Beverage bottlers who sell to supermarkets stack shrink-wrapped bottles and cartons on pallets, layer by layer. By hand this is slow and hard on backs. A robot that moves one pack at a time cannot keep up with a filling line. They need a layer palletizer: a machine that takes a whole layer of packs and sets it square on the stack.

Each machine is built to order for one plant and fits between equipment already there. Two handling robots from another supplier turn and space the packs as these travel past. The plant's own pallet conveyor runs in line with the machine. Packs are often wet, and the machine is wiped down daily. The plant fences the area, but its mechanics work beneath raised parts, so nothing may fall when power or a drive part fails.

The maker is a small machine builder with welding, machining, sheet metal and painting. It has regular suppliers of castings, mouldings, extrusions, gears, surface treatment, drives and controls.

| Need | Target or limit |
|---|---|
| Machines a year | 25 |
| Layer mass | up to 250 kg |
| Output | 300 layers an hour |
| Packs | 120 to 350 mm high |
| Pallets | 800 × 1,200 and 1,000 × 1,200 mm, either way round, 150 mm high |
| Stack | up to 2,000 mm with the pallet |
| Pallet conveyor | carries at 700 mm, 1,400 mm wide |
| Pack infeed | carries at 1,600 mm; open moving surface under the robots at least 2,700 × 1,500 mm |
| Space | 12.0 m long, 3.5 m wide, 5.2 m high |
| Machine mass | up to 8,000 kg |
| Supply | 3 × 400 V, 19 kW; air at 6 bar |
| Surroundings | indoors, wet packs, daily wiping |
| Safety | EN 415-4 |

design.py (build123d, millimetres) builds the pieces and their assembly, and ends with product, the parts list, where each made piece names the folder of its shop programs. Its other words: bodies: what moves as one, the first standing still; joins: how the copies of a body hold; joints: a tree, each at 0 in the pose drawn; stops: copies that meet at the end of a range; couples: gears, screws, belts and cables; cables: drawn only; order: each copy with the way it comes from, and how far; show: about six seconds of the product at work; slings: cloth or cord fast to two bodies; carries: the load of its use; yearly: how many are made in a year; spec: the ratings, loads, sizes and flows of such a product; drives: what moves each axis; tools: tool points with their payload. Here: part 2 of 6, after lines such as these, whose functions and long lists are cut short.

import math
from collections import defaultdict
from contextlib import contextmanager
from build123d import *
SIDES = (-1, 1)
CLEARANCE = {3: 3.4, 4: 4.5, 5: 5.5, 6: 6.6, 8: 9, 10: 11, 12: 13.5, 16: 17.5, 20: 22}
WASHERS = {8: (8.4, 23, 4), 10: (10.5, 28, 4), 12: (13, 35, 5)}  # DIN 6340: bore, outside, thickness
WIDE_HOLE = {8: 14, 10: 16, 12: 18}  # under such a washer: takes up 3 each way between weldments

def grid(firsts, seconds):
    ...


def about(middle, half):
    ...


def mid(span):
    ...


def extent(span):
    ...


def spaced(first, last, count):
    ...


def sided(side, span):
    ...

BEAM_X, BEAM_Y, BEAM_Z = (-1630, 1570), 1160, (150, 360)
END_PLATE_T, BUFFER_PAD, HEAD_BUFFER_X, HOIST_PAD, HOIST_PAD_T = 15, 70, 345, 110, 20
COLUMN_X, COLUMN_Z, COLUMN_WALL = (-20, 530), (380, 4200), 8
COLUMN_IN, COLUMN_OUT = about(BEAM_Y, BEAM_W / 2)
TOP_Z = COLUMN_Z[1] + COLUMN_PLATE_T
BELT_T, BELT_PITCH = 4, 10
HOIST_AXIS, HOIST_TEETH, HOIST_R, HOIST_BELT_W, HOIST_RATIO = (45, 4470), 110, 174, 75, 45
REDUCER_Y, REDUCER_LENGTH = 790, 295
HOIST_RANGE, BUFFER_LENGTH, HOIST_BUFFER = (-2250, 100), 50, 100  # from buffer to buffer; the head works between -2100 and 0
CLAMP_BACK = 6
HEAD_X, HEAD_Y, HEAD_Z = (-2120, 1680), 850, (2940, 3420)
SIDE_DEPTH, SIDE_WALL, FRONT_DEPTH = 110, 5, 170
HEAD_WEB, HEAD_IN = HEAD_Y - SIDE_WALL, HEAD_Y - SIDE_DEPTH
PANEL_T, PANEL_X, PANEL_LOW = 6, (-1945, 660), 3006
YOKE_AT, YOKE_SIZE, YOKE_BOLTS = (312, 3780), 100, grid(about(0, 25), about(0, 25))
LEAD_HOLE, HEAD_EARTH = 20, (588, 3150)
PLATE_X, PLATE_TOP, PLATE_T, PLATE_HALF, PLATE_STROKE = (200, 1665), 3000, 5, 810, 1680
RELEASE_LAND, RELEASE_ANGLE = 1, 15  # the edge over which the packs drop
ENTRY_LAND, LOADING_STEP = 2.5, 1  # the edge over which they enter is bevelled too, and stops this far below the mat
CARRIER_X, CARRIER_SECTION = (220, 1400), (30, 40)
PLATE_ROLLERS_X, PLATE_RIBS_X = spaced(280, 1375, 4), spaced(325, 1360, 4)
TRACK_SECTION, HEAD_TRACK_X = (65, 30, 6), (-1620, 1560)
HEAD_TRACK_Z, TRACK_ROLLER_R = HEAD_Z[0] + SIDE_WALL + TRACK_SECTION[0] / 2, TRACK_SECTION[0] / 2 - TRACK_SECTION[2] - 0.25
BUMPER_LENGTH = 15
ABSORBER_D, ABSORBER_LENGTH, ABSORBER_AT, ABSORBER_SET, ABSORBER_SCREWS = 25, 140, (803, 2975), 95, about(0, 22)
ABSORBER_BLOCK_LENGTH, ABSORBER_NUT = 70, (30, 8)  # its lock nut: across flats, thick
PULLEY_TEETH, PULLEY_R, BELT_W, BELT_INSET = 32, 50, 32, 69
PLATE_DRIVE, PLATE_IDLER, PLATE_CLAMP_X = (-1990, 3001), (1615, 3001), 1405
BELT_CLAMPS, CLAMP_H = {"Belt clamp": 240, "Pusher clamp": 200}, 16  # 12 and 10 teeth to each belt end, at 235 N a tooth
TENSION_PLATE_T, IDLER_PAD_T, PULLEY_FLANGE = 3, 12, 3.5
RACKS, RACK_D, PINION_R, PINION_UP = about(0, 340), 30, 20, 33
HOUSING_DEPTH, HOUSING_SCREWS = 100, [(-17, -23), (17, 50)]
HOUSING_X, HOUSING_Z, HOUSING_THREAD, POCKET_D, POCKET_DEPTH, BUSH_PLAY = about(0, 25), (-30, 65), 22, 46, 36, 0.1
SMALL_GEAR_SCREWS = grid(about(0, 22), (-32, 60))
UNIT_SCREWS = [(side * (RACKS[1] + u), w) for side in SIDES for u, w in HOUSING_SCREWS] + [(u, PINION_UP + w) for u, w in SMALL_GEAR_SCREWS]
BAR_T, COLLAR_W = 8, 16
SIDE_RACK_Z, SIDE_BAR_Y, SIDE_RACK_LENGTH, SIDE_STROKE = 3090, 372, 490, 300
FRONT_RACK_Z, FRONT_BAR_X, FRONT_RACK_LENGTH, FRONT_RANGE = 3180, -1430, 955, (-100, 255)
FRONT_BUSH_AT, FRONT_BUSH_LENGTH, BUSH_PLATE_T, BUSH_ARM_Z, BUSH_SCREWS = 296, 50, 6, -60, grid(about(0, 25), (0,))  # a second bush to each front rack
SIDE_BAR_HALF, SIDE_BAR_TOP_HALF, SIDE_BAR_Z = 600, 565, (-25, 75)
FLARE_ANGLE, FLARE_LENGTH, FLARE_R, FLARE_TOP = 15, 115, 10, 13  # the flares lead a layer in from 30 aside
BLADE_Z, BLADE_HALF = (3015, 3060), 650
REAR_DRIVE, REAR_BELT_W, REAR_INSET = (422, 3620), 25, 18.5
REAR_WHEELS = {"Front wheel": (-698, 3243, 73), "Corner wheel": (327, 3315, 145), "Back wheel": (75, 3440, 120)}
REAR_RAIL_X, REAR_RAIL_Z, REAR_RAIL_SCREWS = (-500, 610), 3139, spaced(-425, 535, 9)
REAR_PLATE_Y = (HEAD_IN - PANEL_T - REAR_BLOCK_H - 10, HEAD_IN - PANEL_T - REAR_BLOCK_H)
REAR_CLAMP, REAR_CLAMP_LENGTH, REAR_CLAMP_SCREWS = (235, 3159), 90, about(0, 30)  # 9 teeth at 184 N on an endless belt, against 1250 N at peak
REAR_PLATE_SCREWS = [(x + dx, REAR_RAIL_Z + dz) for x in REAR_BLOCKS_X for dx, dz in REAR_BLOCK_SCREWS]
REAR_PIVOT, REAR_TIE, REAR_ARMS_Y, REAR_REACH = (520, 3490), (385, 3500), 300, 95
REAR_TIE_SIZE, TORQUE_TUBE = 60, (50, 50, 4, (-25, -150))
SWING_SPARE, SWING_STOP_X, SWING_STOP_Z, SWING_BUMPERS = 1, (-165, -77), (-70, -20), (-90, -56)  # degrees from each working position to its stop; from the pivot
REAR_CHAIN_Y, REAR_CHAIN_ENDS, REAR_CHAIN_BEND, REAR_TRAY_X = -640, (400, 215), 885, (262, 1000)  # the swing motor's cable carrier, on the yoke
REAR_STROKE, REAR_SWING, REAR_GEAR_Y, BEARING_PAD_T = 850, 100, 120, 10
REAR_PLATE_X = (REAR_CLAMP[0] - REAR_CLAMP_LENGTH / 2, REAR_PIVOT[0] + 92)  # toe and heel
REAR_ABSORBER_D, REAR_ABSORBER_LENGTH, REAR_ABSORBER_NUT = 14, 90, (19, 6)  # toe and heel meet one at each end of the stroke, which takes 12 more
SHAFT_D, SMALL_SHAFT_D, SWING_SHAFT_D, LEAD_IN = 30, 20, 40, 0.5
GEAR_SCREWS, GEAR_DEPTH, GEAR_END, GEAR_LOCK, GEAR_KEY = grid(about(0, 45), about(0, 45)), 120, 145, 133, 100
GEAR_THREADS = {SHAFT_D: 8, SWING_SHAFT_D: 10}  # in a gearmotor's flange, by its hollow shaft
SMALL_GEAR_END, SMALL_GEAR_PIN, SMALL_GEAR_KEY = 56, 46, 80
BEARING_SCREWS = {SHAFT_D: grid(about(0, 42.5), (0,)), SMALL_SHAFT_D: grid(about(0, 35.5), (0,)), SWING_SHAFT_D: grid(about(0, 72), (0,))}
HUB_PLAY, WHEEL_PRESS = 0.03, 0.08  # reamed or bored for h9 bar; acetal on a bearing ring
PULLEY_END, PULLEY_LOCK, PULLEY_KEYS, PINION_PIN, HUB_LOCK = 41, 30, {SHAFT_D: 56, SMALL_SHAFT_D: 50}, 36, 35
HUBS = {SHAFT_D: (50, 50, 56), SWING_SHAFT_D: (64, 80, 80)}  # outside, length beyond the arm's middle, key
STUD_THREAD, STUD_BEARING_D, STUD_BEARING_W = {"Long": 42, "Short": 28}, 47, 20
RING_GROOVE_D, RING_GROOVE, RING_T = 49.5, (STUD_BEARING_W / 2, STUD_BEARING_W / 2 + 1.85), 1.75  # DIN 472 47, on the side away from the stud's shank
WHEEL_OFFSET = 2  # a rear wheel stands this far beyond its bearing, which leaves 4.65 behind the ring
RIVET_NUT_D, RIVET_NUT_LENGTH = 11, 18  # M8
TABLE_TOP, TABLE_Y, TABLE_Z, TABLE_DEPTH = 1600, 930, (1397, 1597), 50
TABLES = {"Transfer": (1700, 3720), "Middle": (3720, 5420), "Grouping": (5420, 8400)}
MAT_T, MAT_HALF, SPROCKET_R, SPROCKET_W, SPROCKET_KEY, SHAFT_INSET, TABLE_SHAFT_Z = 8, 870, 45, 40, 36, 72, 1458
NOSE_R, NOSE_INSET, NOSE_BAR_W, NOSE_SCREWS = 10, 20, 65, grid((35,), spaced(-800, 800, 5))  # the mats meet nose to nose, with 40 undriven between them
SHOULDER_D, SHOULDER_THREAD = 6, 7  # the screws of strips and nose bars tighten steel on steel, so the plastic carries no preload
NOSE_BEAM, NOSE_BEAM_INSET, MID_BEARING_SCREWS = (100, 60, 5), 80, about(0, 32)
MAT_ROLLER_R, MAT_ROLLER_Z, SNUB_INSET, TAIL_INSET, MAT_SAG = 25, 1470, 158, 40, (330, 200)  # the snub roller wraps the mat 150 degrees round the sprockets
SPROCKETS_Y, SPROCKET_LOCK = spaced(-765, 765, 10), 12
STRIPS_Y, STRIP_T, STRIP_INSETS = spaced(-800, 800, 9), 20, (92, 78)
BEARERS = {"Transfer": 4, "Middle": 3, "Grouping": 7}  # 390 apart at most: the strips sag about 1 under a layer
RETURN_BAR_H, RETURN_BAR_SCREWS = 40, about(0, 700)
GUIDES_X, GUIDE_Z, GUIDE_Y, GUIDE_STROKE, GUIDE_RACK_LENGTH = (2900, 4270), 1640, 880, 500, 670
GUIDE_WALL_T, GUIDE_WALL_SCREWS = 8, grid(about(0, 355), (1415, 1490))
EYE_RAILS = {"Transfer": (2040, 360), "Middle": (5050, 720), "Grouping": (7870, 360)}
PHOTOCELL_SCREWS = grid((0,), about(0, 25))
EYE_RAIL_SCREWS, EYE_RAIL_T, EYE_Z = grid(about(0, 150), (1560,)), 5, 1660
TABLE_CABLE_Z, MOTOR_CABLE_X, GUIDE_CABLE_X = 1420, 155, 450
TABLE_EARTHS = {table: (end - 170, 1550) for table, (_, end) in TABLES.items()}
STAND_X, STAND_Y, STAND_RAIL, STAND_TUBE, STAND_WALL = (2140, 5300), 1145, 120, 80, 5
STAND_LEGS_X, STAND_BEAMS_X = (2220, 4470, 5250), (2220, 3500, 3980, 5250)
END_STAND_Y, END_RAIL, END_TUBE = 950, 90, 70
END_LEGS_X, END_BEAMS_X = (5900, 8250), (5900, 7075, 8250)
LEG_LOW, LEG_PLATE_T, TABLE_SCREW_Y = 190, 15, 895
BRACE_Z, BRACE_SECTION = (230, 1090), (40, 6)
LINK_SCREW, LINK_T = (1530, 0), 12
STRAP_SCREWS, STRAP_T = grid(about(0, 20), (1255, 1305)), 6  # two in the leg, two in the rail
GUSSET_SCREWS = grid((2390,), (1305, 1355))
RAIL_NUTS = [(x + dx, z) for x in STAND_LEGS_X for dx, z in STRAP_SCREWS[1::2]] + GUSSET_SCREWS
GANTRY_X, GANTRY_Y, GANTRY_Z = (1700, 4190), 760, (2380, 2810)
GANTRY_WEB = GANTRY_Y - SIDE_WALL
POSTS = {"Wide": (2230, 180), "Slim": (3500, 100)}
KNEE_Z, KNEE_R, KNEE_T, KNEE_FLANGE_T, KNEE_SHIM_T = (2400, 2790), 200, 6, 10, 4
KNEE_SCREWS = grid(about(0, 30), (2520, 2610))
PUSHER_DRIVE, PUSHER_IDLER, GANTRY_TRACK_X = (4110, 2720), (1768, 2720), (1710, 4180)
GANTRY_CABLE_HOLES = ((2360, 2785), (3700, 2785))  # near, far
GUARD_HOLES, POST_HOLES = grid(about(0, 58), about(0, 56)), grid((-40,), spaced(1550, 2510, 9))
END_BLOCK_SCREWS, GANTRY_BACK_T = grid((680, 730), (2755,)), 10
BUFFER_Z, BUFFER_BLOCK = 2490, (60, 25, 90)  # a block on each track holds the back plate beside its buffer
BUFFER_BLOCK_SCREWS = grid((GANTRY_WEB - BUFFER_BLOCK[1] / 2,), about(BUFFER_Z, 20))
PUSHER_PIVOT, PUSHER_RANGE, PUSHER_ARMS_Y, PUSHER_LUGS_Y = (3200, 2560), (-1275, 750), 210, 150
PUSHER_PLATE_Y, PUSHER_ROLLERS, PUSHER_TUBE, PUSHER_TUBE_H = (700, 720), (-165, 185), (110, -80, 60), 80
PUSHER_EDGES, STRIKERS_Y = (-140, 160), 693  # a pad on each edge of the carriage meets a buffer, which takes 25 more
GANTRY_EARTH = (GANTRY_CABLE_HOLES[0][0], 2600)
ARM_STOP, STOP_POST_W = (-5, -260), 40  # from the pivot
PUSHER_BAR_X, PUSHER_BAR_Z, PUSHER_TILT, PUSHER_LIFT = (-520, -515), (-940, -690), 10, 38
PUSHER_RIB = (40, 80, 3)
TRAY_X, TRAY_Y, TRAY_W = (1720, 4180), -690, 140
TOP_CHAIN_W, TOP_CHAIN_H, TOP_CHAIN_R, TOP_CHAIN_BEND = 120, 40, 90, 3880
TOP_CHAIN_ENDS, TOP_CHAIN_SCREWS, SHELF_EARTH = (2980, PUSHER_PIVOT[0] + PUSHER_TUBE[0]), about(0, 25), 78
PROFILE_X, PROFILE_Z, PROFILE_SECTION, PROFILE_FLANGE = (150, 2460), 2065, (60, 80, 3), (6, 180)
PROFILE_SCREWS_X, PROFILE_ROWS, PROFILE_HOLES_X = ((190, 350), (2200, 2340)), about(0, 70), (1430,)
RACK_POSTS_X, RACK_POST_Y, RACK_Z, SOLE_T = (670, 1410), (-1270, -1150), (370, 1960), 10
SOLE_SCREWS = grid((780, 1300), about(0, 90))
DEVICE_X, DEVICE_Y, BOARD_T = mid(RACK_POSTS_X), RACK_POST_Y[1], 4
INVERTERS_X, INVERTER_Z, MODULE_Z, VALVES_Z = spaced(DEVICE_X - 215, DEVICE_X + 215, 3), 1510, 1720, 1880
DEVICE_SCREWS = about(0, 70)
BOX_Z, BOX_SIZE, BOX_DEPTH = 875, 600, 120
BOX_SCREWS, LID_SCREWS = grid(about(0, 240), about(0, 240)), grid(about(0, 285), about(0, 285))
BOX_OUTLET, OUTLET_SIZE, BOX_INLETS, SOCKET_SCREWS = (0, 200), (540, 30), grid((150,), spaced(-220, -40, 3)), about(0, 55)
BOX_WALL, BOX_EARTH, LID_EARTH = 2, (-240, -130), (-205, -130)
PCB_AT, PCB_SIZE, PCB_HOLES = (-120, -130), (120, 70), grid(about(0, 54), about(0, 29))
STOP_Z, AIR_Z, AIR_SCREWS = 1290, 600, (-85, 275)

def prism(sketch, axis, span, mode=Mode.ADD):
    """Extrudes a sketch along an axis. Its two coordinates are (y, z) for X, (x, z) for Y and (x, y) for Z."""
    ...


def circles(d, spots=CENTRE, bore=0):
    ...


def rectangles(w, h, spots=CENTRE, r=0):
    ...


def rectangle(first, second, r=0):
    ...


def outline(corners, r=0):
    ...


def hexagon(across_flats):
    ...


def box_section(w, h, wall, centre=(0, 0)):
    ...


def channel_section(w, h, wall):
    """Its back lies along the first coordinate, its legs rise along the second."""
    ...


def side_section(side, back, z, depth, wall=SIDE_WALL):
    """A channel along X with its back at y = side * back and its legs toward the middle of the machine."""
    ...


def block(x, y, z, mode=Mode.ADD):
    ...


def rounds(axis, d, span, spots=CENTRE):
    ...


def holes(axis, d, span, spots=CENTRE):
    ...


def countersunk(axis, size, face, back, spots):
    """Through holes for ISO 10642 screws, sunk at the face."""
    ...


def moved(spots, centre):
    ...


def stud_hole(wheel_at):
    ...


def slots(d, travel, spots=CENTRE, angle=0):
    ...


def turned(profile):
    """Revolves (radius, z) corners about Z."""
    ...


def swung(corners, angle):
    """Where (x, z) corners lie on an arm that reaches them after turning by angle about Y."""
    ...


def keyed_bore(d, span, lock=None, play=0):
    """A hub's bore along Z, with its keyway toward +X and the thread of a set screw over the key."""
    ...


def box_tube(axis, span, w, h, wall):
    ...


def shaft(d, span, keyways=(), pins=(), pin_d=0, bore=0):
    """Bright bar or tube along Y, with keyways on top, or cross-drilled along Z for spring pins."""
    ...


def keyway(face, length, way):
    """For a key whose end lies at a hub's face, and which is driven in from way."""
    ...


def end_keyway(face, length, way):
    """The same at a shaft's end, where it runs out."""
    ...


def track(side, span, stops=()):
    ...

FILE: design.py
def make_yoke_plate():
    with BuildPart() as plate:
        prism(rectangles(YOKE_SIZE, YOKE_SIZE, r=10), "Y", about(0, END_PLATE_T / 2))
        holes("Y", 10, about(0, END_PLATE_T), YOKE_BOLTS)
    return plate.part


def make_yoke_lug():
    with BuildPart() as lug:
        prism(rectangle(about(0, 50), (REAR_DRIVE[1] - 48, YOKE_AT[1] + 30), 8), "X", (0, 10))
        holes("X", CLEARANCE[6], (0, 10), moved(SMALL_GEAR_SCREWS, (0, REAR_DRIVE[1])))
    return lug.part


def make_rear_tray():
    with BuildPart() as tray:
        prism(channel_section(TRAY_W, 40, 4), "X", REAR_TRAY_X)
        holes("Z", CLEARANCE[6], (0, 4), grid(REAR_CHAIN_ENDS[:1], TOP_CHAIN_SCREWS))
    return tray.part


# ---------------------------------------------------------------- shuttle plate
def make_shuttle_plate():
    tail = HEAD_IN - 30
    half = [(PLATE_X[0], PLATE_HALF), (CARRIER_X[1], PLATE_HALF), (CARRIER_X[1], tail), (PLATE_X[1], tail)]
    with BuildPart() as plate:
        prism(outline(half + [(x, -y) for x, y in half[::-1]], 8), "Z", (-PLATE_T, 0))
        for edge, side, land in zip(PLATE_X, SIDES, (RELEASE_LAND, ENTRY_LAND)):
            bevel = (PLATE_T - land) / math.tan(math.radians(RELEASE_ANGLE))
            prism(outline([(edge, land - PLATE_T), (edge - side * bevel, 0), (edge, 0)]), "Y", about(0, PLATE_HALF), Mode.SUBTRACT)
    return plate.part


def make_plate_carrier():
    wide, high = CARRIER_SECTION
    with BuildPart() as carrier:
        block(CARRIER_X, about(0, wide / 2), (PLATE_TOP - PLATE_T - high, PLATE_TOP - PLATE_T))
        holes("Y", 16, about(0, wide), grid(PLATE_ROLLERS_X, (HEAD_TRACK_Z,)))
    return carrier.part


def make_plate_rib():
    return box_tube("Y", about(0, PLATE_HALF - CARRIER_SECTION[0]), 60, 20, 2)


def clamp_screws(clamp):
    end = BELT_CLAMPS[clamp] / 2 - 15
    return grid((-end, -25, 25, end), about(0, 22))


def clamp_block(clamp, height):
    with BuildPart() as seat:
        block(about(0, BELT_CLAMPS[clamp] / 2), about(0, 30), (-height, 0))
        holes("Z", 6, (-height, 0), clamp_screws(clamp))
    return seat.part


def make_plate_clamp_block():
    return clamp_block("Belt clamp", PLATE_DRIVE[1] + PULLEY_R - CLAMP_BACK - PLATE_TOP)


def belt_keyways(wall):
    face = wall - SIDE_WALL - BELT_INSET - BELT_W / 2 - 3
    return [*[keyway(side * face, PULLEY_KEYS[SHAFT_D], -side) for side in SIDES], end_keyway(wall + GEAR_END, GEAR_KEY, 1)]


def belt_shaft(wall):
    """From the bearing on the near wall to the gearmotor on the far one."""
    return shaft(SHAFT_D, (-wall - 35, wall + GEAR_END), belt_keyways(wall))


def make_plate_shaft():
    return belt_shaft(HEAD_Y)


def wheel_profile(name):
    """About the middle of its bearing, over which it is pressed from the stud's side as far as the shoulder."""
    r, half, middle = (REAR_WHEELS[name][2], REAR_BELT_W / 2 + 2, WHEEL_OFFSET) if name in REAR_WHEELS else (PULLEY_R + PULLEY_FLANGE, BELT_W / 2 + 4, 0)
    seat, shoulder, (low, high) = (STUD_BEARING_D - WHEEL_PRESS) / 2, -STUD_BEARING_W / 2, about(middle, half)
    return [(seat, high - 0.5), (seat + 0.5, high), (r - 1, high), (r, high - 1), (r, low + 1), (r - 1, low), (21, low), (20.5, low + 0.5), (20.5, shoulder), (seat, shoulder)]


IDLER_TRACK = about(0, BELT_W / 2 + 1)


def wheel(name):
    with BuildPart() as disc:
        turned(wheel_profile(name))
        holes("Z", RING_GROOVE_D, RING_GROOVE)
        if name not in REAR_WHEELS:  # flanges keep the long belts on
            prism(circles(3 * PULLEY_R, bore=2 * PULLEY_R), "Z", IDLER_TRACK, Mode.SUBTRACT)
    return disc.part


def make_idler_wheel():
    return wheel("Idler wheel")


# ---------------------------------------------------------------- centring
def make_rack_housing():
    with BuildPart() as housing:
        block(HOUSING_X, about(0, HOUSING_DEPTH / 2), HOUSING_Z)
        holes("Y", RACK_D + BUSH_PLAY, about(0, HOUSING_DEPTH))
        holes("X", SMALL_SHAFT_D + BUSH_PLAY, HOUSING_X, [(0, PINION_UP)])
        holes("X", POCKET_D, about(HOUSING_X[0], POCKET_DEPTH), [(0, PINION_UP)])
        rims = housing.edges().filter_by(GeomType.CIRCLE)
        chamfer([rim for rim in rims if abs(rim.arc_center.Y) > 1 or abs(rim.arc_center.X) < HOUSING_X[1] - 1 and rim.radius < POCKET_D / 4], LEAD_IN)
        for end in about(0, HOUSING_DEPTH / 2):
            holes("Y", 6, about(end, HOUSING_THREAD), HOUSING_SCREWS)
    return housing.part


def make_pinion_shaft():
    pin = RACKS[1] - PINION_PIN
    return shaft(SMALL_SHAFT_D, about(0, RACKS[1] + 25), pins=(-pin, SMALL_GEAR_PIN, pin), pin_d=6)  # 18 N m: 45 MPa in the holes


def make_bush_arm():
    return box_tube("Y", (0, FRONT_BUSH_AT - BUSH_PLATE_T), 40, 40, 3)


def make_bush_plate():
    with BuildPart() as plate:
        prism(rectangle(about(0, 40), (BUSH_ARM_Z - 28, 38), 8), "Y", (-BUSH_PLATE_T, 0))
        holes("Y", 34, (-BUSH_PLATE_T, 0))
        holes("Y", CLEARANCE[6], (-BUSH_PLATE_T, 0), BUSH_SCREWS)
    return plate.part


BUSH_R = (RACK_D + BUSH_PLAY) / 2
RACK_BUSH = [(BUSH_R, 1), (BUSH_R + 1, 0), (34, 0), (35, 1), (35, FRONT_BUSH_LENGTH - 1), (34, FRONT_BUSH_LENGTH), (BUSH_R + 1, FRONT_BUSH_LENGTH), (BUSH_R, FRONT_BUSH_LENGTH - 1)]


def make_rack_bush():
    with BuildPart() as bush:
        turned(RACK_BUSH)
        holes("Z", 6, (0, HOUSING_THREAD), BUSH_SCREWS)
    return bush.part


def make_side_bar():
    """Its flared ends are low enough to pass under the rear carriage."""
    with BuildPart() as bar:
        with BuildSketch():
            with BuildLine():
                straight = Line((-SIDE_BAR_HALF, -BAR_T / 2), (SIDE_BAR_HALF, -BAR_T / 2))
                for side, end in zip(SIDES, (0, 1)):
                    bend = JernArc(straight @ end, (side, 0), FLARE_R + BAR_T / 2, side * FLARE_ANGLE)
                    PolarLine(bend @ 1, FLARE_LENGTH, direction=bend % 1)
            trace(line_width=BAR_T)
        extrude(amount=FLARE_TOP)
        block(about(0, SIDE_BAR_TOP_HALF), (-BAR_T, 0), (FLARE_TOP, SIDE_BAR_Z[1]))
        extrude(bar.faces().sort_by(Axis.Z)[0], amount=-SIDE_BAR_Z[0])
        countersunk("Y", 8, -BAR_T, 0, grid(RACKS, (0,)))
    return bar.part


def make_table_guide():
    with BuildPart() as bar:
        block(about(0, 600), (-BAR_T, 0), (-70, 30))
        countersunk("Y", 8, -BAR_T, 0, grid(RACKS, (0,)))
    return bar.part


def make_front_bar():
    low, high = (z - FRONT_RACK_Z for z in BLADE_Z)
    half = [(BLADE_HALF, low), (BLADE_HALF, high), (SIDE_BAR_Y - 10, high), (SIDE_BAR_Y - 10, 25)]
    with BuildPart() as bar:
        prism(outline(half + [(-u, w) for u, w in half[::-1]], 5), "Y", (0, BAR_T))
        countersunk("Y", 8, BAR_T, 0, grid(RACKS, (0,)))
    return bar.part


def make_front_wheel():
    return wheel("Front wheel")


def make_corner_wheel():
    return wheel("Corner wheel")


def make_back_wheel():
    return wheel("Back wheel")


REAR_PULLEY_FACE = HEAD_IN - PANEL_T - REAR_INSET - PULLEY_END
REAR_DRIVE_KEYWAYS = [*[keyway(side * REAR_PULLEY_FACE, PULLEY_KEYS[SMALL_SHAFT_D], -side) for side in SIDES], keyway(REAR_GEAR_Y - SMALL_GEAR_END, SMALL_GEAR_KEY, -1)]


def make_rear_drive_shaft():
    return shaft(SMALL_SHAFT_D, about(0, HEAD_IN + BEARING_PAD_T + 30), REAR_DRIVE_KEYWAYS)


def rear_plate(side):
    x, z = REAR_PIVOT
    inner, outer = (side * y for y in REAR_PLATE_Y)
    through = sorted((inner, outer))
    low = REAR_RAIL_Z - 29
    with BuildPart() as plate:
        (toe, heel), tie = REAR_PLATE_X, REAR_TIE[0] - REAR_TIE_SIZE / 2 - 10
        corners = [(toe, low), (heel, low), (heel, z + 70), (tie, z + 70), (tie, z - 30), (x - 65, z - 75), (x - 35, low + 62), (toe, low + 62)]
        prism(outline(corners, 8), "Y", through)
        holes("Y", SWING_SHAFT_D + 4, through, [REAR_PIVOT])
        holes("Y", CLEARANCE[6], through, REAR_PLATE_SCREWS + moved(grid(REAR_CLAMP_SCREWS, (0,)), REAR_CLAMP))
        if side < 0:
            countersunk("Y", GEAR_THREADS[SWING_SHAFT_D], outer, inner, moved(GEAR_SCREWS, REAR_PIVOT))
        else:
            holes("Y", 12, through, moved(BEARING_SCREWS[SWING_SHAFT_D], REAR_PIVOT))
    return plate.part


def make_near_rear_plate():
    return rear_plate(-1)


def make_far_rear_plate():
    return rear_plate(1)


def make_rear_tie():
    return box_tube("Y", about(0, REAR_PLATE_Y[0]), REAR_TIE_SIZE, REAR_TIE_SIZE, 5)


def make_swing_stop():
    with BuildPart() as seat:
        block(SWING_STOP_X, about(0, 12.5), SWING_STOP_Z)
        holes("Z", 6, about(SWING_STOP_Z[1], 20), [(SWING_BUMPERS[0], 0)])
        holes("X", 6, about(SWING_STOP_X[1], 20), [(0, SWING_BUMPERS[1])])
    return seat.part


REAR_CHAIN_Z = YOKE_AT[1] + YOKE_SIZE / 2 + 4 + TOP_CHAIN_H / 2
REAR_SHELF_Z = REAR_CHAIN_Z + 2 * TOP_CHAIN_R - TOP_CHAIN_H / 2


def make_rear_mast():
    (front, back), root, z, top = about(REAR_CHAIN_ENDS[1], 25), REAR_TIE[0] - REAR_TIE_SIZE / 2, REAR_TIE[1], REAR_SHELF_Z - 8
    with BuildPart() as mast:
        prism(outline([(root, z - 20), (root, z + 20), (back, z + 90), (back, top), (front, top), (front, z + 60)]), "Y", about(0, 5))
    return mast.part


REAR_SWING_KEYWAYS = [keyway(GEAR_END - REAR_PLATE_Y[0], GEAR_KEY, 1), *[keyway(side * (REAR_ARMS_Y - 10), HUBS[SWING_SHAFT_D][2], -side) for side in SIDES]]


def make_rear_swing_shaft():
    return shaft(SWING_SHAFT_D, about(0, REAR_PLATE_Y[0]), REAR_SWING_KEYWAYS)


def hub_profile(d, bore):
    (outside, length, _), mouth, r = HUBS[d], d / 2 + LEAD_IN, bore / 2
    rim = outside / 2
    return [(mouth, -10), (rim - 1, -10), (rim, -9), (rim, length - 1), (rim - 1, length), (mouth, length), (r, length - mouth + r), (r, mouth - r - 10)]


def hub(d):
    with BuildPart() as boss:
        turned(hub_profile(d, d + HUB_PLAY))
        keyed_bore(d, about(0, 2 * HUBS[d][1]), HUB_LOCK, HUB_PLAY)
    return boss.part


def make_arm_hub():
    return hub(SHAFT_D)


def make_rear_hub():
    return hub(SWING_SHAFT_D)


def swing_arm(d, *outlines):
    """The arm, and the lobes with which it meets its stops."""
    with BuildPart() as arm:
        for corners in outlines:
            prism(outline(corners), "Y", about(0, 5))
        rounds("Y", HUBS[d][0] + 34, about(0, 5))
        holes("Y", HUBS[d][0] + 0.4, about(0, 5))
    return arm.part


def make_rear_arm():
    low, high = (z - REAR_PIVOT[1] for z in BLADE_Z)
    back = 10 - REAR_REACH
    rest, heel = SWING_STOP_Z[1] + BUMPER_LENGTH, SWING_STOP_X[1] + BUMPER_LENGTH
    finger = swung([(0, rest), (-98, rest), (-98, rest + 28), (0, 44)], -REAR_SWING - SWING_SPARE)
    pad = swung([(0, 0), (heel, SWING_BUMPERS[1] + 16), (heel, SWING_BUMPERS[1] - 16), (0, -170)], SWING_SPARE)
    return swing_arm(SWING_SHAFT_D, [(-44, 0), (back, high), (back, low + 5), (back + 25, low + 5), (44, 0)], finger, pad)


def make_torque_tube():  # keeps the blade square
    with BuildPart() as tube:
        prism(box_section(*TORQUE_TUBE), "Y", about(0, REAR_ARMS_Y - 5))
    return tube.part


def make_rear_blade():
    with BuildPart() as blade:
        block((-REAR_REACH, 10 - REAR_REACH), about(0, BLADE_HALF), [z - REAR_PIVOT[1] for z in BLADE_Z])
    return blade.part


# ---------------------------------------------------------------- belt tables
def table_shaft_x(table):
    return TABLES[table][0] + SHAFT_INSET


def mat_rollers(table):
    """The snub roller behind the sprockets, and the tail roller."""
    return [(TABLES[table][0] + SNUB_INSET, MAT_ROLLER_Z), (TABLES[table][1] - TAIL_INSET, MAT_ROLLER_Z)]


def table_bearers(table):
    return spaced(TABLES[table][0] + NOSE_BEAM_INSET, TABLES[table][1] - NOSE_BEAM_INSET, BEARERS[table] + 2)[1:-1]


def on_table(table, places):
    return [x for x in places if TABLES[table][0] < x < TABLES[table][1]]


def table_leads(table, side):
    motor = [table_shaft_x(table) + MOTOR_CABLE_X] if side < 0 and table != "Transfer" else []
    return grid(on_table(table, [x - side * GUIDE_CABLE_X for x in GUIDES_X] + [EYE_RAILS[table][0]] + motor), (TABLE_CABLE_Z,))


def table_side(table, side):
    web = sided(side, (TABLE_Y - SIDE_WALL, TABLE_Y))
    driven = (table_shaft_x(table), TABLE_SHAFT_Z)
    with BuildPart() as member:
        prism(side_section(side, TABLE_Y, TABLE_Z, TABLE_DEPTH), "X", TABLES[table])
        holes("Y", 34, web, [driven])
        holes("Y", CLEARANCE[10], web, mat_rollers(table))
        if side < 0:
            holes("Y", CLEARANCE[8], web, moved(GEAR_SCREWS, driven))
            holes("Y", CLEARANCE[6], web, [TABLE_EARTHS[table]])
        else:
            holes("Y", CLEARANCE[10], web, moved(BEARING_SCREWS[SHAFT_D], driven))
        for x in on_table(table, GUIDES_X):
            holes("Y", CLEARANCE[8], web, moved(GUIDE_WALL_SCREWS, (x, 0)))
        holes("Y", 5, web, moved(EYE_RAIL_SCREWS, (EYE_RAILS[table][0], 0)))
        holes("Y", LEAD_HOLE, web, table_leads(table, side))
        holes("Z", CLEARANCE[8], about(TABLE_Z[0], 10), grid(on_table(table, STAND_BEAMS_X + END_BEAMS_X), (side * TABLE_SCREW_Y,)))
    return member.part


def make_near_transfer_side():
    return table_side("Transfer", -1)


def make_far_transfer_side():
    return table_side("Transfer", 1)


def make_near_middle_side():
    return table_side("Middle", -1)


def make_far_middle_side():
    return table_side("Middle", 1)


def make_near_grouping_side():
    return table_side("Grouping", -1)


def make_far_grouping_side():
    return table_side("Grouping", 1)


def make_table_bearer():
    with BuildPart() as tube:
        prism(box_section(40, 60, 5, (0, -30)), "Y", about(0, TABLE_Y - SIDE_WALL))
        holes("Z", 5, (-10, 0), grid((0,), STRIPS_Y))
    return tube.part


def make_nose_beam():  # carries a nose bar on its -x side, and the drive shaft's middle bearing
    high = NOSE_BEAM[1]
    with BuildPart() as tube:
        prism(box_section(*NOSE_BEAM, (0, -high / 2)), "Y", about(0, TABLE_Y - SIDE_WALL))
        holes("Z", 5, (-10, 0), moved(NOSE_SCREWS, (NOSE_INSET - NOSE_BEAM_INSET, 0)))
        holes("Z", 6, about(-high, 10), grid((SHAFT_INSET - NOSE_BEAM_INSET,), MID_BEARING_SCREWS))
    return tube.part


def wear_strip(table):
    """Screwed at its upstream end only, so that it is free to grow with heat."""
    bearers = table_bearers(table)
    with BuildPart() as strip:
        block((TABLES[table][0] + STRIP_INSETS[0], TABLES[table][1] - STRIP_INSETS[1]), about(0, 20), (0, STRIP_T))
        countersunk("Z", SHOULDER_D, STRIP_T, 0, grid(bearers[-2:], (0,)))
    return strip.part


def make_return_bar():  # the mat chain's slack hangs between these
    with BuildPart() as tube:
        prism(box_section(40, RETURN_BAR_H, 2, (0, RETURN_BAR_H / 2)), "Y", about(0, MAT_HALF))
        holes("Z", CLEARANCE[5], (0, 5), grid((0,), RETURN_BAR_SCREWS))
        holes("Z", 12, about(RETURN_BAR_H, 5), grid((0,), RETURN_BAR_SCREWS))
    return tube.part


def make_transfer_strip():
    return wear_strip("Transfer")


def make_middle_strip():
    return wear_strip("Middle")


def make_grouping_strip():
    return wear_strip("Grouping")


SPROCKET_KEYWAYS = [keyway(y + SPROCKET_W / 2, SPROCKET_KEY, 1) for y in SPROCKETS_Y]
TABLE_KEYWAYS = [end_keyway(-TABLE_Y - GEAR_END, GEAR_KEY, -1), *SPROCKET_KEYWAYS]

def make_table_drive_shaft():  # in three bearings: the mat's rated pull bows it 0.7
    return shaft(SHAFT_D, (-TABLE_Y - GEAR_END, TABLE_Y + 35), TABLE_KEYWAYS)


def make_guide_wall():
    with BuildPart() as wall:
        prism(rectangle(about(0, 380), (-45, GUIDE_Z - TABLE_Z[0] - 2), 15), "Y", (-GUIDE_WALL_T, 0))
        holes("Y", 34, (-GUIDE_WALL_T, 0), grid(RACKS, (0,)))
        holes("Y", 24, (-GUIDE_WALL_T, 0), [(table_shaft_x("Middle") + MOTOR_CABLE_X - GUIDES_X[1], GUIDE_Z - TABLE_CABLE_Z)])
        holes("Y", CLEARANCE[8], (-GUIDE_WALL_T, 0), [(u, GUIDE_Z - z) for u, z in GUIDE_WALL_SCREWS])
        countersunk("Y", 6, -GUIDE_WALL_T, 0, UNIT_SCREWS)
    return wall.part


def eye_rail(length):
    through = about(0, EYE_RAIL_T / 2)
    with BuildPart() as rail:
        prism(rectangle(about(0, length / 2), (TABLE_TOP, EYE_Z + 50), 6), "Y", through)
        prism(rectangles(44, 90, [(x, z + 25) for x, z in EYE_RAIL_SCREWS], 6), "Y", through)
        prism(rectangles(70, 50, [(side * x, EYE_Z) for side in SIDES for x in range(110, length // 2 - 40, 170)], 6), "Y", through, Mode.SUBTRACT)
        holes("Y", 16, through, [(0, EYE_Z)])
        holes("Y", CLEARANCE[5], through, EYE_RAIL_SCREWS)
        holes("Y", CLEARANCE[5], through, moved(PHOTOCELL_SCREWS, (0, EYE_Z)))
    return rail.part


def make_short_eye_rail():
    return eye_rail(EYE_RAILS["Transfer"][1])


def make_long_eye_rail():
    return eye_rail(EYE_RAILS["Middle"][1])


# ---------------------------------------------------------------- stands
def make_stand_rail():
    with BuildPart() as tube:
        prism(box_section(STAND_TUBE, STAND_RAIL, STAND_WALL, (0, TABLE_Z[0] - STAND_RAIL / 2)), "X", STAND_X)
        holes("Y", RIVET_NUT_D, about(0, STAND_TUBE), RAIL_NUTS)
    return tube.part


def stand_beam(size, rail_y):
    with BuildPart() as tube:
        prism(box_section(size, size, STAND_WALL, (0, -size / 2)), "Y", about(0, rail_y - size / 2))
        holes("Z", RIVET_NUT_D, (-10, 0), grid((0,), about(0, TABLE_SCREW_Y)))
        holes("Z", 5, (-10, 0), grid((0,), RETURN_BAR_SCREWS))
    return tube.part


def make_stand_beam():
    return stand_beam(STAND_TUBE, STAND_Y)


def make_stand_leg():
    with BuildPart() as tube:
        prism(box_section(STAND_TUBE, STAND_TUBE, 4), "Z", (LEG_LOW, TABLE_Z[0] - STAND_RAIL))
        holes("Y", RIVET_NUT_D, about(0, STAND_TUBE), STRAP_SCREWS[::2] + grid((0,), BRACE_Z))
    return tube.part


def leg_plate(size, thread):
    with BuildPart() as plate:
        prism(rectangles(size, size, r=8), "Z", (0, LEG_PLATE_T))
        holes("Z", thread, (0, LEG_PLATE_T))
    return plate.part


def make_leg_plate():
    return leg_plate(STAND_TUBE, 24)


GUSSET_HOLES = moved(STRAP_SCREWS + [(0, BRACE_Z[1])], (STAND_LEGS_X[0], 0)) + GUSSET_SCREWS


def make_leg_gusset():
    left, top, through = STAND_LEGS_X[0] - STAND_TUBE / 2 + 2, TABLE_Z[0] - 15, about(0, STRAP_T / 2)
    with BuildPart() as plate:
        prism(outline([(left, top), (left + 240, top), (left + 240, top - 95), (left + 66, top - 340), (left, top - 340)], 5), "Y", through)
        holes("Y", CLEARANCE[8], through, GUSSET_HOLES)
    return plate.part


def make_leg_strap():
    (_, low), (_, high), through = *STRAP_SCREWS[:2], about(0, STRAP_T / 2)
    with BuildPart() as plate:
        prism(rectangle(about(0, 36), (low - 18, high + 18), 5), "Y", through)
        holes("Y", CLEARANCE[8], through, STRAP_SCREWS)
    return plate.part


def make_floor_link():
    with BuildPart() as bar:
        block((LINK_SCREW[0] - 35, STAND_LEGS_X[0] - STAND_TUBE / 2), about(0, 25), (0, LINK_T))
        holes("Z", WIDE_HOLE[12], (0, LINK_T), [LINK_SCREW])
    return bar.part


def make_end_rail():
    return box_tube("X", (END_LEGS_X[0] - END_TUBE / 2, END_LEGS_X[1] + END_TUBE / 2), END_TUBE, END_RAIL, 4)


def make_end_beam():
    return stand_beam(END_TUBE, END_STAND_Y)


def make_end_leg():
    return box_tube("Z", (LEG_LOW, TABLE_Z[0] - END_RAIL), END_TUBE, END_TUBE, 4)


def make_end_leg_plate():
    return leg_plate(END_TUBE, 16)


# Run and rise of each brace between the middles of its legs
BRACES = {
    "Bay brace": (STAND_LEGS_X[2] - STAND_LEGS_X[1], extent(BRACE_Z)),
    "Bay tie": (STAND_LEGS_X[2] - STAND_LEGS_X[1], 0),
    "Cross brace": (2 * STAND_Y, extent(BRACE_Z)),
    "Cross tie": (2 * STAND_Y, 0),
    "Long brace": (extent(END_LEGS_X), extent(BRACE_Z)),
    "End brace": (2 * END_STAND_Y, extent(BRACE_Z)),
}


def brace(name, screwed=False):
    (wide, thick), span = BRACE_SECTION, math.hypot(*BRACES[name])
    with BuildPart() as bar:
        block(about(0, round(span / 10) * 5 + (20 if screwed else 10)), about(0, thick / 2), about(0, wide / 2))
        if screwed:
            holes("Y", CLEARANCE[8], about(0, thick), grid(about(0, span / 2), (0,)))
    return bar.part


def make_bay_brace():
    return brace("Bay brace", screwed=True)


def make_bay_tie():
    return brace("Bay tie")


def make_cross_brace():
    return brace("Cross brace")


def make_cross_tie():
    return brace("Cross tie")


def make_long_brace():
    return brace("Long brace")


def make_end_brace():
    return brace("End brace")


# ---------------------------------------------------------------- pusher gantry
POST_OUT = STAND_Y + STAND_TUBE / 2
KNEE_IN = GANTRY_Y + KNEE_SHIM_T + KNEE_FLANGE_T


def gantry_post(name):
    with BuildPart() as tube:
        prism(box_section(POSTS[name][1], STAND_TUBE, 4), "Z", (TABLE_Z[0], KNEE_Z[1] - KNEE_R))
        if name == "Wide":
            holes("Y", 22, about(0, STAND_TUBE), grid((50,), spaced(2210, 2430, 3)))
            holes("Y", RIVET_NUT_D, about(0, STAND_TUBE), POST_HOLES)
    return tube.part


def make_wide_post():
    return gantry_post("Wide")


def make_slim_post():
    return gantry_post("Slim")


def make_knee_plate():
    with BuildPart() as plate:
        with BuildSketch(Plane.YZ) as side:
            Polygon((KNEE_IN, KNEE_Z[0]), (POST_OUT, KNEE_Z[0] - 60), (POST_OUT, KNEE_Z[1]), (KNEE_IN, KNEE_Z[1]), align=None)
            fillet(side.vertices().group_by(Axis.Y)[-1].sort_by(Axis.X)[-1], KNEE_R)
        extrude(amount=KNEE_T / 2, both=True)
    return plate.part


def knee_cover(name):
    with BuildPart() as cover:
        with BuildSketch(Plane.YZ):
            with Locations((POST_OUT - KNEE_R, KNEE_Z[1] - KNEE_R)):
                Circle(KNEE_R)
                Circle(KNEE_R - 4, mode=Mode.SUBTRACT)
                Rectangle(KNEE_R, KNEE_R, align=(Align.MIN, Align.MIN), mode=Mode.INTERSECT)
            with Locations((KNEE_IN, KNEE_Z[1])):
                Rectangle(POST_OUT - KNEE_R - KNEE_IN, 4, align=(Align.MIN, Align.MAX))
        extrude(amount=POSTS[name][1] / 2, both=True)
    return cover.part


def make_wide_knee_cover():
    return knee_cover("Wide")


def make_slim_knee_cover():
    return knee_cover("Slim")


def make_knee_flange():
    with BuildPart() as plate:
        prism(rectangle(about(0, 105), (KNEE_Z[0] - 10, KNEE_Z[1] + 10), 8), "Y", about(0, KNEE_FLANGE_T / 2))
        holes("Y", 10, about(0, KNEE_FLANGE_T), KNEE_SCREWS)
    return plate.part


def make_knee_shim():  # fitted from 0 to 8 thick, as the weldments come out
    low, high = KNEE_SCREWS[0][1], KNEE_SCREWS[1][1]
    with BuildPart() as shim:
        prism(rectangle(about(0, 60), (low - 30, high + 30), 5), "Y", about(0, KNEE_SHIM_T / 2))
        holes("Y", CLEARANCE[10], about(0, KNEE_SHIM_T), KNEE_SCREWS)
    return shim.part


def make_profile_bracket():
    with BuildPart() as tube:
        prism(box_section(COLUMN_OUT - POST_OUT, 200, 8), "X", (PROFILE_SCREWS_X[1][0] - 60, PROFILE_SCREWS_X[1][1] + 60))
        holes("Y", 8, about(0, 100), grid(PROFILE_SCREWS_X[1], PROFILE_ROWS))
    return tube.part


def make_tie_profile():
    """One extrusion: a box on a flange, whose back lies at y = 0."""
    (deep, wide, wall), (thick, high) = PROFILE_SECTION, PROFILE_FLANGE
    with BuildPart() as profile:
        block(PROFILE_X, (0, thick + deep), about(0, wide / 2))
        fillet(profile.edges().filter_by(Axis.X).group_by(Axis.Y)[-1], 2 * wall)
        block(PROFILE_X, (0, thick), about(0, high / 2))
        fillet([edge for edge in profile.edges().filter_by(Axis.X).group_by(Axis.Y)[1] if abs(edge.center().Z) < high / 2 - 1], wall)
        prism(rectangle((thick, thick + deep - wall), about(0, wide / 2 - wall), wall), "X", PROFILE_X, Mode.SUBTRACT)
        for d, screws in zip((CLEARANCE[8], WIDE_HOLE[8]), (PROFILE_SCREWS_X[0] + PROFILE_HOLES_X, PROFILE_SCREWS_X[1])):
            holes("Y", d, (0, thick), grid(screws, PROFILE_ROWS))
    return profile.part


def gantry_side(side):
    web = sided(side, (GANTRY_WEB, GANTRY_Y))
    with BuildPart() as member:
        prism(side_section(side, GANTRY_Y, GANTRY_Z, SIDE_DEPTH), "X", (GANTRY_X[0] + SIDE_WALL, GANTRY_X[1]))
        holes("Y", 34, web, [PUSHER_DRIVE])
        holes("Y", CLEARANCE[16], web, [stud_hole(PUSHER_IDLER)])
        holes("Y", LEAD_HOLE, web, [GANTRY_CABLE_HOLES[side > 0]])
        holes("Y", WIDE_HOLE[10], web, [spot for x, _ in POSTS.values() for spot in moved(KNEE_SCREWS, (x, 0))])
        if side < 0:
            holes("Y", CLEARANCE[10], web, moved(BEARING_SCREWS[SHAFT_D], PUSHER_DRIVE) + moved(GUARD_HOLES, PUSHER_DRIVE))
            holes("Y", CLEARANCE[6], web, [GANTRY_EARTH])
            holes("Z", CLEARANCE[6], about(GANTRY_Z[1], 10), moved(grid((0,), TOP_CHAIN_SCREWS), (TOP_CHAIN_ENDS[0], TRAY_Y)))
        else:
            holes("Y", CLEARANCE[8], web, moved(GEAR_SCREWS, PUSHER_DRIVE))
    return member.part


def make_near_gantry_side():
    return gantry_side(-1)


def make_far_gantry_side():
    return gantry_side(1)


def make_gantry_front():
    with BuildPart() as plate:
        prism(rectangle(about(0, GANTRY_Y), GANTRY_Z), "X", (0, SIDE_WALL))
    return plate.part


BACK_SCREWS = [(side * y, z) for side in SIDES for y, z in END_BLOCK_SCREWS + BUFFER_BLOCK_SCREWS]


def make_gantry_back():
    with BuildPart() as plate:
        prism(rectangle(about(0, GANTRY_Y), GANTRY_Z, 5), "X", (0, GANTRY_BACK_T))
        holes("X", CLEARANCE[10], (0, GANTRY_BACK_T), BACK_SCREWS)
    return plate.part


def make_end_block():
    middle = GANTRY_WEB - 50
    with BuildPart() as seat:
        block(about(0, END_PLATE_T / 2), about(0, 50), (GANTRY_Z[1] - SIDE_WALL - 100, GANTRY_Z[1] - SIDE_WALL))
        holes("X", 10, about(0, END_PLATE_T), moved(END_BLOCK_SCREWS, (-middle, 0)))
    return seat.part


def make_buffer_block():
    length, wide, high = BUFFER_BLOCK
    low = GANTRY_Z[0] + SIDE_WALL + TRACK_SECTION[0]
    with BuildPart() as seat:
        block((-length, 0), about(0, wide / 2), (low, low + high))
        holes("X", 10, (-22, 0), [(0, z) for _, z in BUFFER_BLOCK_SCREWS])
    return seat.part


def make_pusher_track():
    return track(1, about(0, extent(GANTRY_TRACK_X) / 2))


def make_chain_tray():
    with BuildPart() as tray:
        prism(channel_section(TRAY_W, 40, 4), "X", TRAY_X)
        holes("Z", CLEARANCE[6], (0, 4), grid(TOP_CHAIN_ENDS[:1], TOP_CHAIN_SCREWS))
    return tray.part


def make_pusher_shaft():
    return belt_shaft(GANTRY_Y)


PUSHER_TRACK_Z = GANTRY_Z[0] + SIDE_WALL + TRACK_SECTION[0] / 2
PUSHER_CLAMP_Z = PUSHER_DRIVE[1] - PULLEY_R - BELT_T - CLAMP_BACK
TOP_CHAIN_Z = GANTRY_Z[1] + 4 + TOP_CHAIN_H / 2
SHELF_Z = TOP_CHAIN_Z + 2 * TOP_CHAIN_R - TOP_CHAIN_H / 2


def make_pusher_plate():
    low, top, (front, back) = GANTRY_Z[0] + 12, PUSHER_CLAMP_Z - 20, PUSHER_EDGES
    toe, heel = (x + side * 22 for x, side in zip(PUSHER_ROLLERS, SIDES))
    shoulder = low + 58  # the toes pass under the buffers
    with BuildPart() as plate:
        prism(outline([(toe, low), (heel, low), (heel, shoulder), (back, shoulder), (back, 2530), (100, top), (-100, top), (front, 2530), (front, shoulder), (toe, shoulder)]), "Y", about(0, extent(PUSHER_PLATE_Y) / 2))
        holes("Y", 40, about(0, 20), [(0, PUSHER_PIVOT[1])])  # lets the swing shaft in
        holes("Y", 16, about(0, 20), grid(PUSHER_ROLLERS, (PUSHER_TRACK_Z,)))
    return plate.part


def make_pusher_clamp_block():
    return clamp_block("Pusher clamp", 20)


def make_pusher_tube():
    with BuildPart() as tube:
        prism(box_section(PUSHER_TUBE[2], PUSHER_TUBE_H, 4), "Y", about(0, PUSHER_PLATE_Y[0]))
        holes("Z", 6, (0, PUSHER_TUBE_H), grid((0,), about(0, PUSHER_ARMS_Y)))
    return tube.part


def pusher_lug(screws, d):
    face, z = PUSHER_TUBE[0] - PUSHER_TUBE[2] / 2, PUSHER_TUBE[1]
    with BuildPart() as lug:
        prism(outline([(-65, -65), (20, z - 32), (face, z - 32), (face, 65), (-65, 65)]), "Y", about(0, 5))
        holes("Y", 34, about(0, 5))
        holes("Y", d, about(0, 5), screws)
    return lug.part


def make_gear_lug():
    return pusher_lug(GEAR_SCREWS, CLEARANCE[8])


def make_bearing_lug():
    return pusher_lug(BEARING_SCREWS[SHAFT_D], 10)


def make_stop_post():
    with BuildPart() as post:
        block(about(0, STOP_POST_W / 2), about(0, 12.5), (ARM_STOP[1] - 25, PUSHER_TUBE[1] - PUSHER_TUBE_H / 2))
        holes("X", 12, about(0, STOP_POST_W), [(0, ARM_STOP[1])])
    return post.part


def make_chain_mast():
    with BuildPart() as bar:
        block(about(0, 15), about(0, 7.5), (PUSHER_PIVOT[1] + PUSHER_TUBE[1] + PUSHER_TUBE_H / 2, SHELF_Z - 8))
    return bar.part


def make_chain_shelf():
    with BuildPart() as plate:
        prism(rectangle(about(0, 35), (-TOP_CHAIN_W / 2, 120), 5), "Z", (-8, 0))
        holes("Z", 6, (-8, 0), grid((0,), TOP_CHAIN_SCREWS))
        holes("Z", CLEARANCE[6], (-8, 0), [(0, SHELF_EARTH)])
    return plate.part


PUSHER_HUB_END = PUSHER_ARMS_Y + HUBS[SHAFT_D][1]
PUSHER_SWING_KEYWAYS = [keyway(GEAR_END + 5 - PUSHER_LUGS_Y, GEAR_KEY, 1), *[end_keyway(side * PUSHER_HUB_END, HUBS[SHAFT_D][2], side) for side in SIDES]]


def make_pusher_swing_shaft():
    return shaft(SHAFT_D, about(0, PUSHER_HUB_END), PUSHER_SWING_KEYWAYS)


def make_pusher_arm():
    back, z, (heel, stop_z) = PUSHER_BAR_X[1] + PUSHER_RIB[0], mid(PUSHER_BAR_Z), ARM_STOP
    rest, tip = PUSHER_TUBE[1] + PUSHER_TUBE_H / 2 + BUMPER_LENGTH, PUSHER_TUBE[0] + 14
    finger = swung([(0, rest), (tip, rest), (tip, rest + 25), (0, 36)], PUSHER_LIFT + SWING_SPARE)
    return swing_arm(SHAFT_D, [(-36, 0), (-205, -680), (back, z + PUSHER_RIB[1]), (back, z), (-140, -745), (heel - 35, stop_z - 60), (heel, stop_z - 25), (heel, stop_z + 85), (36, 0)], finger)


def make_pusher_bar():
    with BuildPart() as bar:
        prism(rectangle(about(0, BLADE_HALF), PUSHER_BAR_Z, 10), "X", PUSHER_BAR_X)
    return bar.part


def make_pusher_rib():
    wide, high, wall = PUSHER_RIB
    with BuildPart() as tube:
        prism(box_section(wide, high, wall, (PUSHER_BAR_X[1] + wide / 2, mid(PUSHER_BAR_Z) + high / 2)), "Y", about(0, BLADE_HALF - 20))
    return tube.part


# ---------------------------------------------------------------- switchgear frame
def make_sole_plate():
    with BuildPart() as plate:
        prism(rectangle((RACK_POSTS_X[0] - 45, RACK_POSTS_X[1] + 55), about(0, 120), 8), "Z", (0, SOLE_T))
        holes("Z", CLEARANCE[12], (0, SOLE_T), SOLE_SCREWS)
    return plate.part


def make_switchgear_post():
    with BuildPart() as tube:
        prism(box_section(80, extent(RACK_POST_Y), 4), "Z", RACK_Z)
        holes("X", RIVET_NUT_D, (0, 50), grid((0,), [AIR_Z + z for z in AIR_SCREWS]))
    return tube.part


def make_filler_strip():
    with BuildPart() as strip:
        prism(rectangle((COLUMN_X[1] + 4, RACK_POSTS_X[0] + 30), (RACK_Z[0] + 50, RACK_Z[1]), 4), "Y", (-3, 0))
    return strip.part


SOCKETS = moved(BOX_INLETS, (DEVICE_X, BOX_Z))
DEVICE_HOLES = [(x + dx, INVERTER_Z) for x in INVERTERS_X for dx in DEVICE_SCREWS] + [(DEVICE_X + dx, z) for z in (MODULE_Z, VALVES_Z) for dx in DEVICE_SCREWS]


def make_mounting_plate():
    with BuildPart() as plate:
        prism(rectangle((RACK_POSTS_X[0] - 25, RACK_POSTS_X[1] + 25), (BOX_Z - BOX_SIZE / 2, RACK_Z[1]), 6), "Y", (0, BOARD_T))
        holes("Y", CLEARANCE[6], (0, BOARD_T), DEVICE_HOLES + moved(grid(about(0, 20), (0,)), (DEVICE_X, STOP_Z)))
        holes("Y", CLEARANCE[6], (0, BOARD_T), moved(BOX_SCREWS + [BOX_EARTH], (DEVICE_X, BOX_Z)))
        prism(rectangles(*OUTLET_SIZE, moved([BOX_OUTLET], (DEVICE_X, BOX_Z)), 10), "Y", (0, BOARD_T), Mode.SUBTRACT)
        holes("Y", 70, (0, BOARD_T), SOCKETS)
        holes("Y", 4, (0, BOARD_T), [(x + dx, z) for x, z in SOCKETS for dx in SOCKET_SCREWS])
        holes("Y", 50, (0, BOARD_T), grid(INVERTERS_X, (INVERTER_Z,)) + grid((DEVICE_X,), (MODULE_Z, VALVES_Z)))
        holes("Y", 34, (0, BOARD_T), [(DEVICE_X, STOP_Z + 25)])
    return plate.part


def make_sensor_board():
    with BuildPart() as board:
        prism(rectangles(*PCB_SIZE), "Z", (0, 1.6))
        holes("Z", 3.2, (0, 1.6), PCB_HOLES)
    return board.part


# ---------------------------------------------------------------- standard parts
SOCKET_HEADS = {3: (5.5, 2.5), 4: (7, 3), 5: (8.5, 4), 6: (10, 5), 8: (13, 6), 10: (16, 8), 12: (18, 10), 16: (24, 14)}
LOCK_NUT_H = {6: 7, 8: 9.2, 10: 11.4, 16: 19.6, 20: 24}
HEXAGONS = {6: (10, 5.2, 4), 8: (13, 6.8, 5.3), 10: (16, 8.4, 6.4), 12: (18, 10.8, 7.5), 16: (24, 14.8, 10), 20: (30, 18, 12.5), 24: (36, 21.5, 15)}


def make_screw(d, length):
    head, key = SOCKET_HEADS[d]
    with BuildPart() as screw:
        rounds("Z", d, (-length, 0))
        rounds("Z", head, (0, d))
        prism(hexagon(key), "Z", (0.45 * d, d), Mode.SUBTRACT)
    return screw.part


def make_sunk_screw(d, length):
    with BuildPart() as screw:
        turned([(0, -length), (d / 2, -length), (d / 2, -0.62 * d), (1.12 * d, 0), (0, 0)])
        prism(hexagon({5: 3, 6: 4, 8: 5, 10: 6}[d]), "Z", (-0.44 * d, 0), Mode.SUBTRACT)
    return screw.part


def make_shoulder_screw():
    d, tip = SHOULDER_D, -STRIP_T - SHOULDER_THREAD
    with BuildPart() as screw:
        turned([(0, tip), (2.5, tip), (2.5, -STRIP_T), (d / 2, -STRIP_T), (d / 2, -0.62 * d), (1.12 * d, 0), (0, 0)])
        prism(hexagon(3), "Z", (-0.44 * d, 0), Mode.SUBTRACT)
    return screw.part


def make_button_screw(d, length):
    with BuildPart() as screw:
        turned([(0, -length), (d / 2, -length), (d / 2, 0), (0.875 * d, 0), (0.875 * d, 0.08 * d), (0.72 * d, 0.3 * d), (0.38 * d, 0.55 * d), (0, 0.55 * d)])
        prism(hexagon({5: 3, 6: 4}[d]), "Z", (0.2 * d, d), Mode.SUBTRACT)
    return screw.part


def make_set_screw(d, length):
    with BuildPart() as screw:
        rounds("Z", d, (-length, 0))
        prism(hexagon(d / 2), "Z", (-d / 2, 0), Mode.SUBTRACT)
    return screw.part


def make_bolt(d, length):
    flats, _, head = HEXAGONS[d]
    with BuildPart() as bolt:
        rounds("Z", d, (-length, 0))
        prism(hexagon(flats), "Z", (0, head))
    return bolt.part


def make_nut(d):
    flats, height, _ = HEXAGONS[d]
    with BuildPart() as nut:
        prism(hexagon(flats), "Z", (0, height))
        holes("Z", d, (0, height))
    return nut.part


def make_lock_nut(d):
    flats, height, _ = HEXAGONS[d]
    with BuildPart() as nut:
        prism(hexagon(flats), "Z", (0, height))
        rounds("Z", 0.9 * flats, (height, LOCK_NUT_H[d]))
        holes("Z", d, (0, LOCK_NUT_H[d]))
    return nut.part


def make_rivet_nut():  # without the bulge that setting raises behind the wall
    with BuildPart() as nut:
        prism(circles(RIVET_NUT_D, bore=8), "Z", (-RIVET_NUT_LENGTH, 0))
        holes("Z", CLEARANCE[8], (-8, 0))
    return nut.part


def make_washer(d):
    bore, outside, thick = WASHERS[d]
    with BuildPart() as washer:
        prism(circles(outside, bore=bore), "Z", (0, thick))
    return washer.part


def make_key(wide, high, length):
    with BuildPart() as bar:
        prism(slots(wide, (length - wide) / 2, angle=90), "Z", (0, high))
    return bar.part


def make_retaining_ring():
    span, lugs = (RING_GROOVE[0], RING_GROOVE[0] + RING_T), grid((19.5,), about(0, 8))
    with BuildPart() as ring:
        prism(circles(RING_GROOVE_D - 0.02, bore=41), "Z", span)
        block((0, 30), about(0, 6), span, Mode.SUBTRACT)
        rounds("Z", 6, span, lugs)
        holes("Z", 2.5, span, lugs)
    return ring.part


def make_spring_pin(d, length):
    with BuildPart() as pin:
        prism(circles(d, bore=0.6 * d), "Z", about(0, length / 2))
    return pin.part


def levelling_foot(base, height, thread):
    with BuildPart() as foot:
        turned([(0, 0), (base / 2, 0), (base / 2, height * 0.35), (base * 0.36, height * 0.7), (thread, height), (thread / 2, height), (thread / 2, 290), (0, 290)])
    return foot.part


def make_foot():
    return levelling_foot(220, 32, 24)


def make_small_foot():
    return levelling_foot(110, 25, 16)


def make_buffer():
    with BuildPart() as buffer:
        turned([(0, -12), (6, -12), (6, 0), (31.5, 0), (31.5, BUFFER_LENGTH - 15), (24, BUFFER_LENGTH), (0, BUFFER_LENGTH)])
    return buffer.part


def make_hoist_buffer():
    r = HOIST_BUFFER / 2
    with BuildPart() as buffer:
        turned([(0, -15), (6, -15), (6, 0), (r, 0), (r, HOIST_BUFFER - 8), (r - 8, HOIST_BUFFER), (0, HOIST_BUFFER)])
    return buffer.part


def make_shock_absorber():  # with its rod out, as one piece
    with BuildPart() as absorber:
        turned([(0, 0), (8, 0), (8, -5), (4, -5), (4, -30), (ABSORBER_D / 2, -30), (ABSORBER_D / 2, -ABSORBER_LENGTH), (0, -ABSORBER_LENGTH)])
    return absorber.part


def make_rear_absorber():  # likewise
    r = REAR_ABSORBER_D / 2
    with BuildPart() as absorber:
        turned([(0, 0), (4, 0), (4, -4), (2, -4), (2, -16), (r, -16), (r, -REAR_ABSORBER_LENGTH), (0, -REAR_ABSORBER_LENGTH)])
    return absorber.part


def thin_nut(d, flats, height):
    with BuildPart() as nut:
        prism(hexagon(flats), "Z", (0, height))
        holes("Z", d, (0, height))
    return nut.part


def make_absorber_nut():
    return thin_nut(ABSORBER_D, *ABSORBER_NUT)


def make_rear_absorber_nut():
    return thin_nut(REAR_ABSORBER_D, *REAR_ABSORBER_NUT)


def make_bumper():
    with BuildPart() as bumper:
        rounds("Z", 6, (-15, 0))
        rounds("Z", 20, (0, BUMPER_LENGTH))
    return bumper.part


def make_grommet(hole):
    r, half = hole / 2, SIDE_WALL / 2
    with BuildPart() as grommet:
        turned([(r - 2.5, -half - 2), (r + 0.5, -half - 2), (r + 0.5, -half), (r, -half), (r, half), (r + 1.5, half), (r + 1.5, half + 2), (r - 2.5, half + 2)])
    return grommet.part


def make_set_collar():
    with BuildPart() as collar:
        prism(circles(45, bore=RACK_D), "Y", about(0, COLLAR_W / 2))
        holes("X", 8, (0, 30))
    return collar.part


# ---------------------------------------------------------------- bought hoist parts, with their shafts along Y
REDUCER_HEIGHT = HOIST_AXIS[1] - TOP_Z
OUTPUT_END, INPUT_SCREW = BEAM_Y - REDUCER_Y + 45, (25, 0)


def key(d, w, span, mode=Mode.ADD):
    """A parallel key on top of a shaft, or its way in the hub."""
    block(about(0, w / 2), span, (0, d / 2 + w / 4), mode)
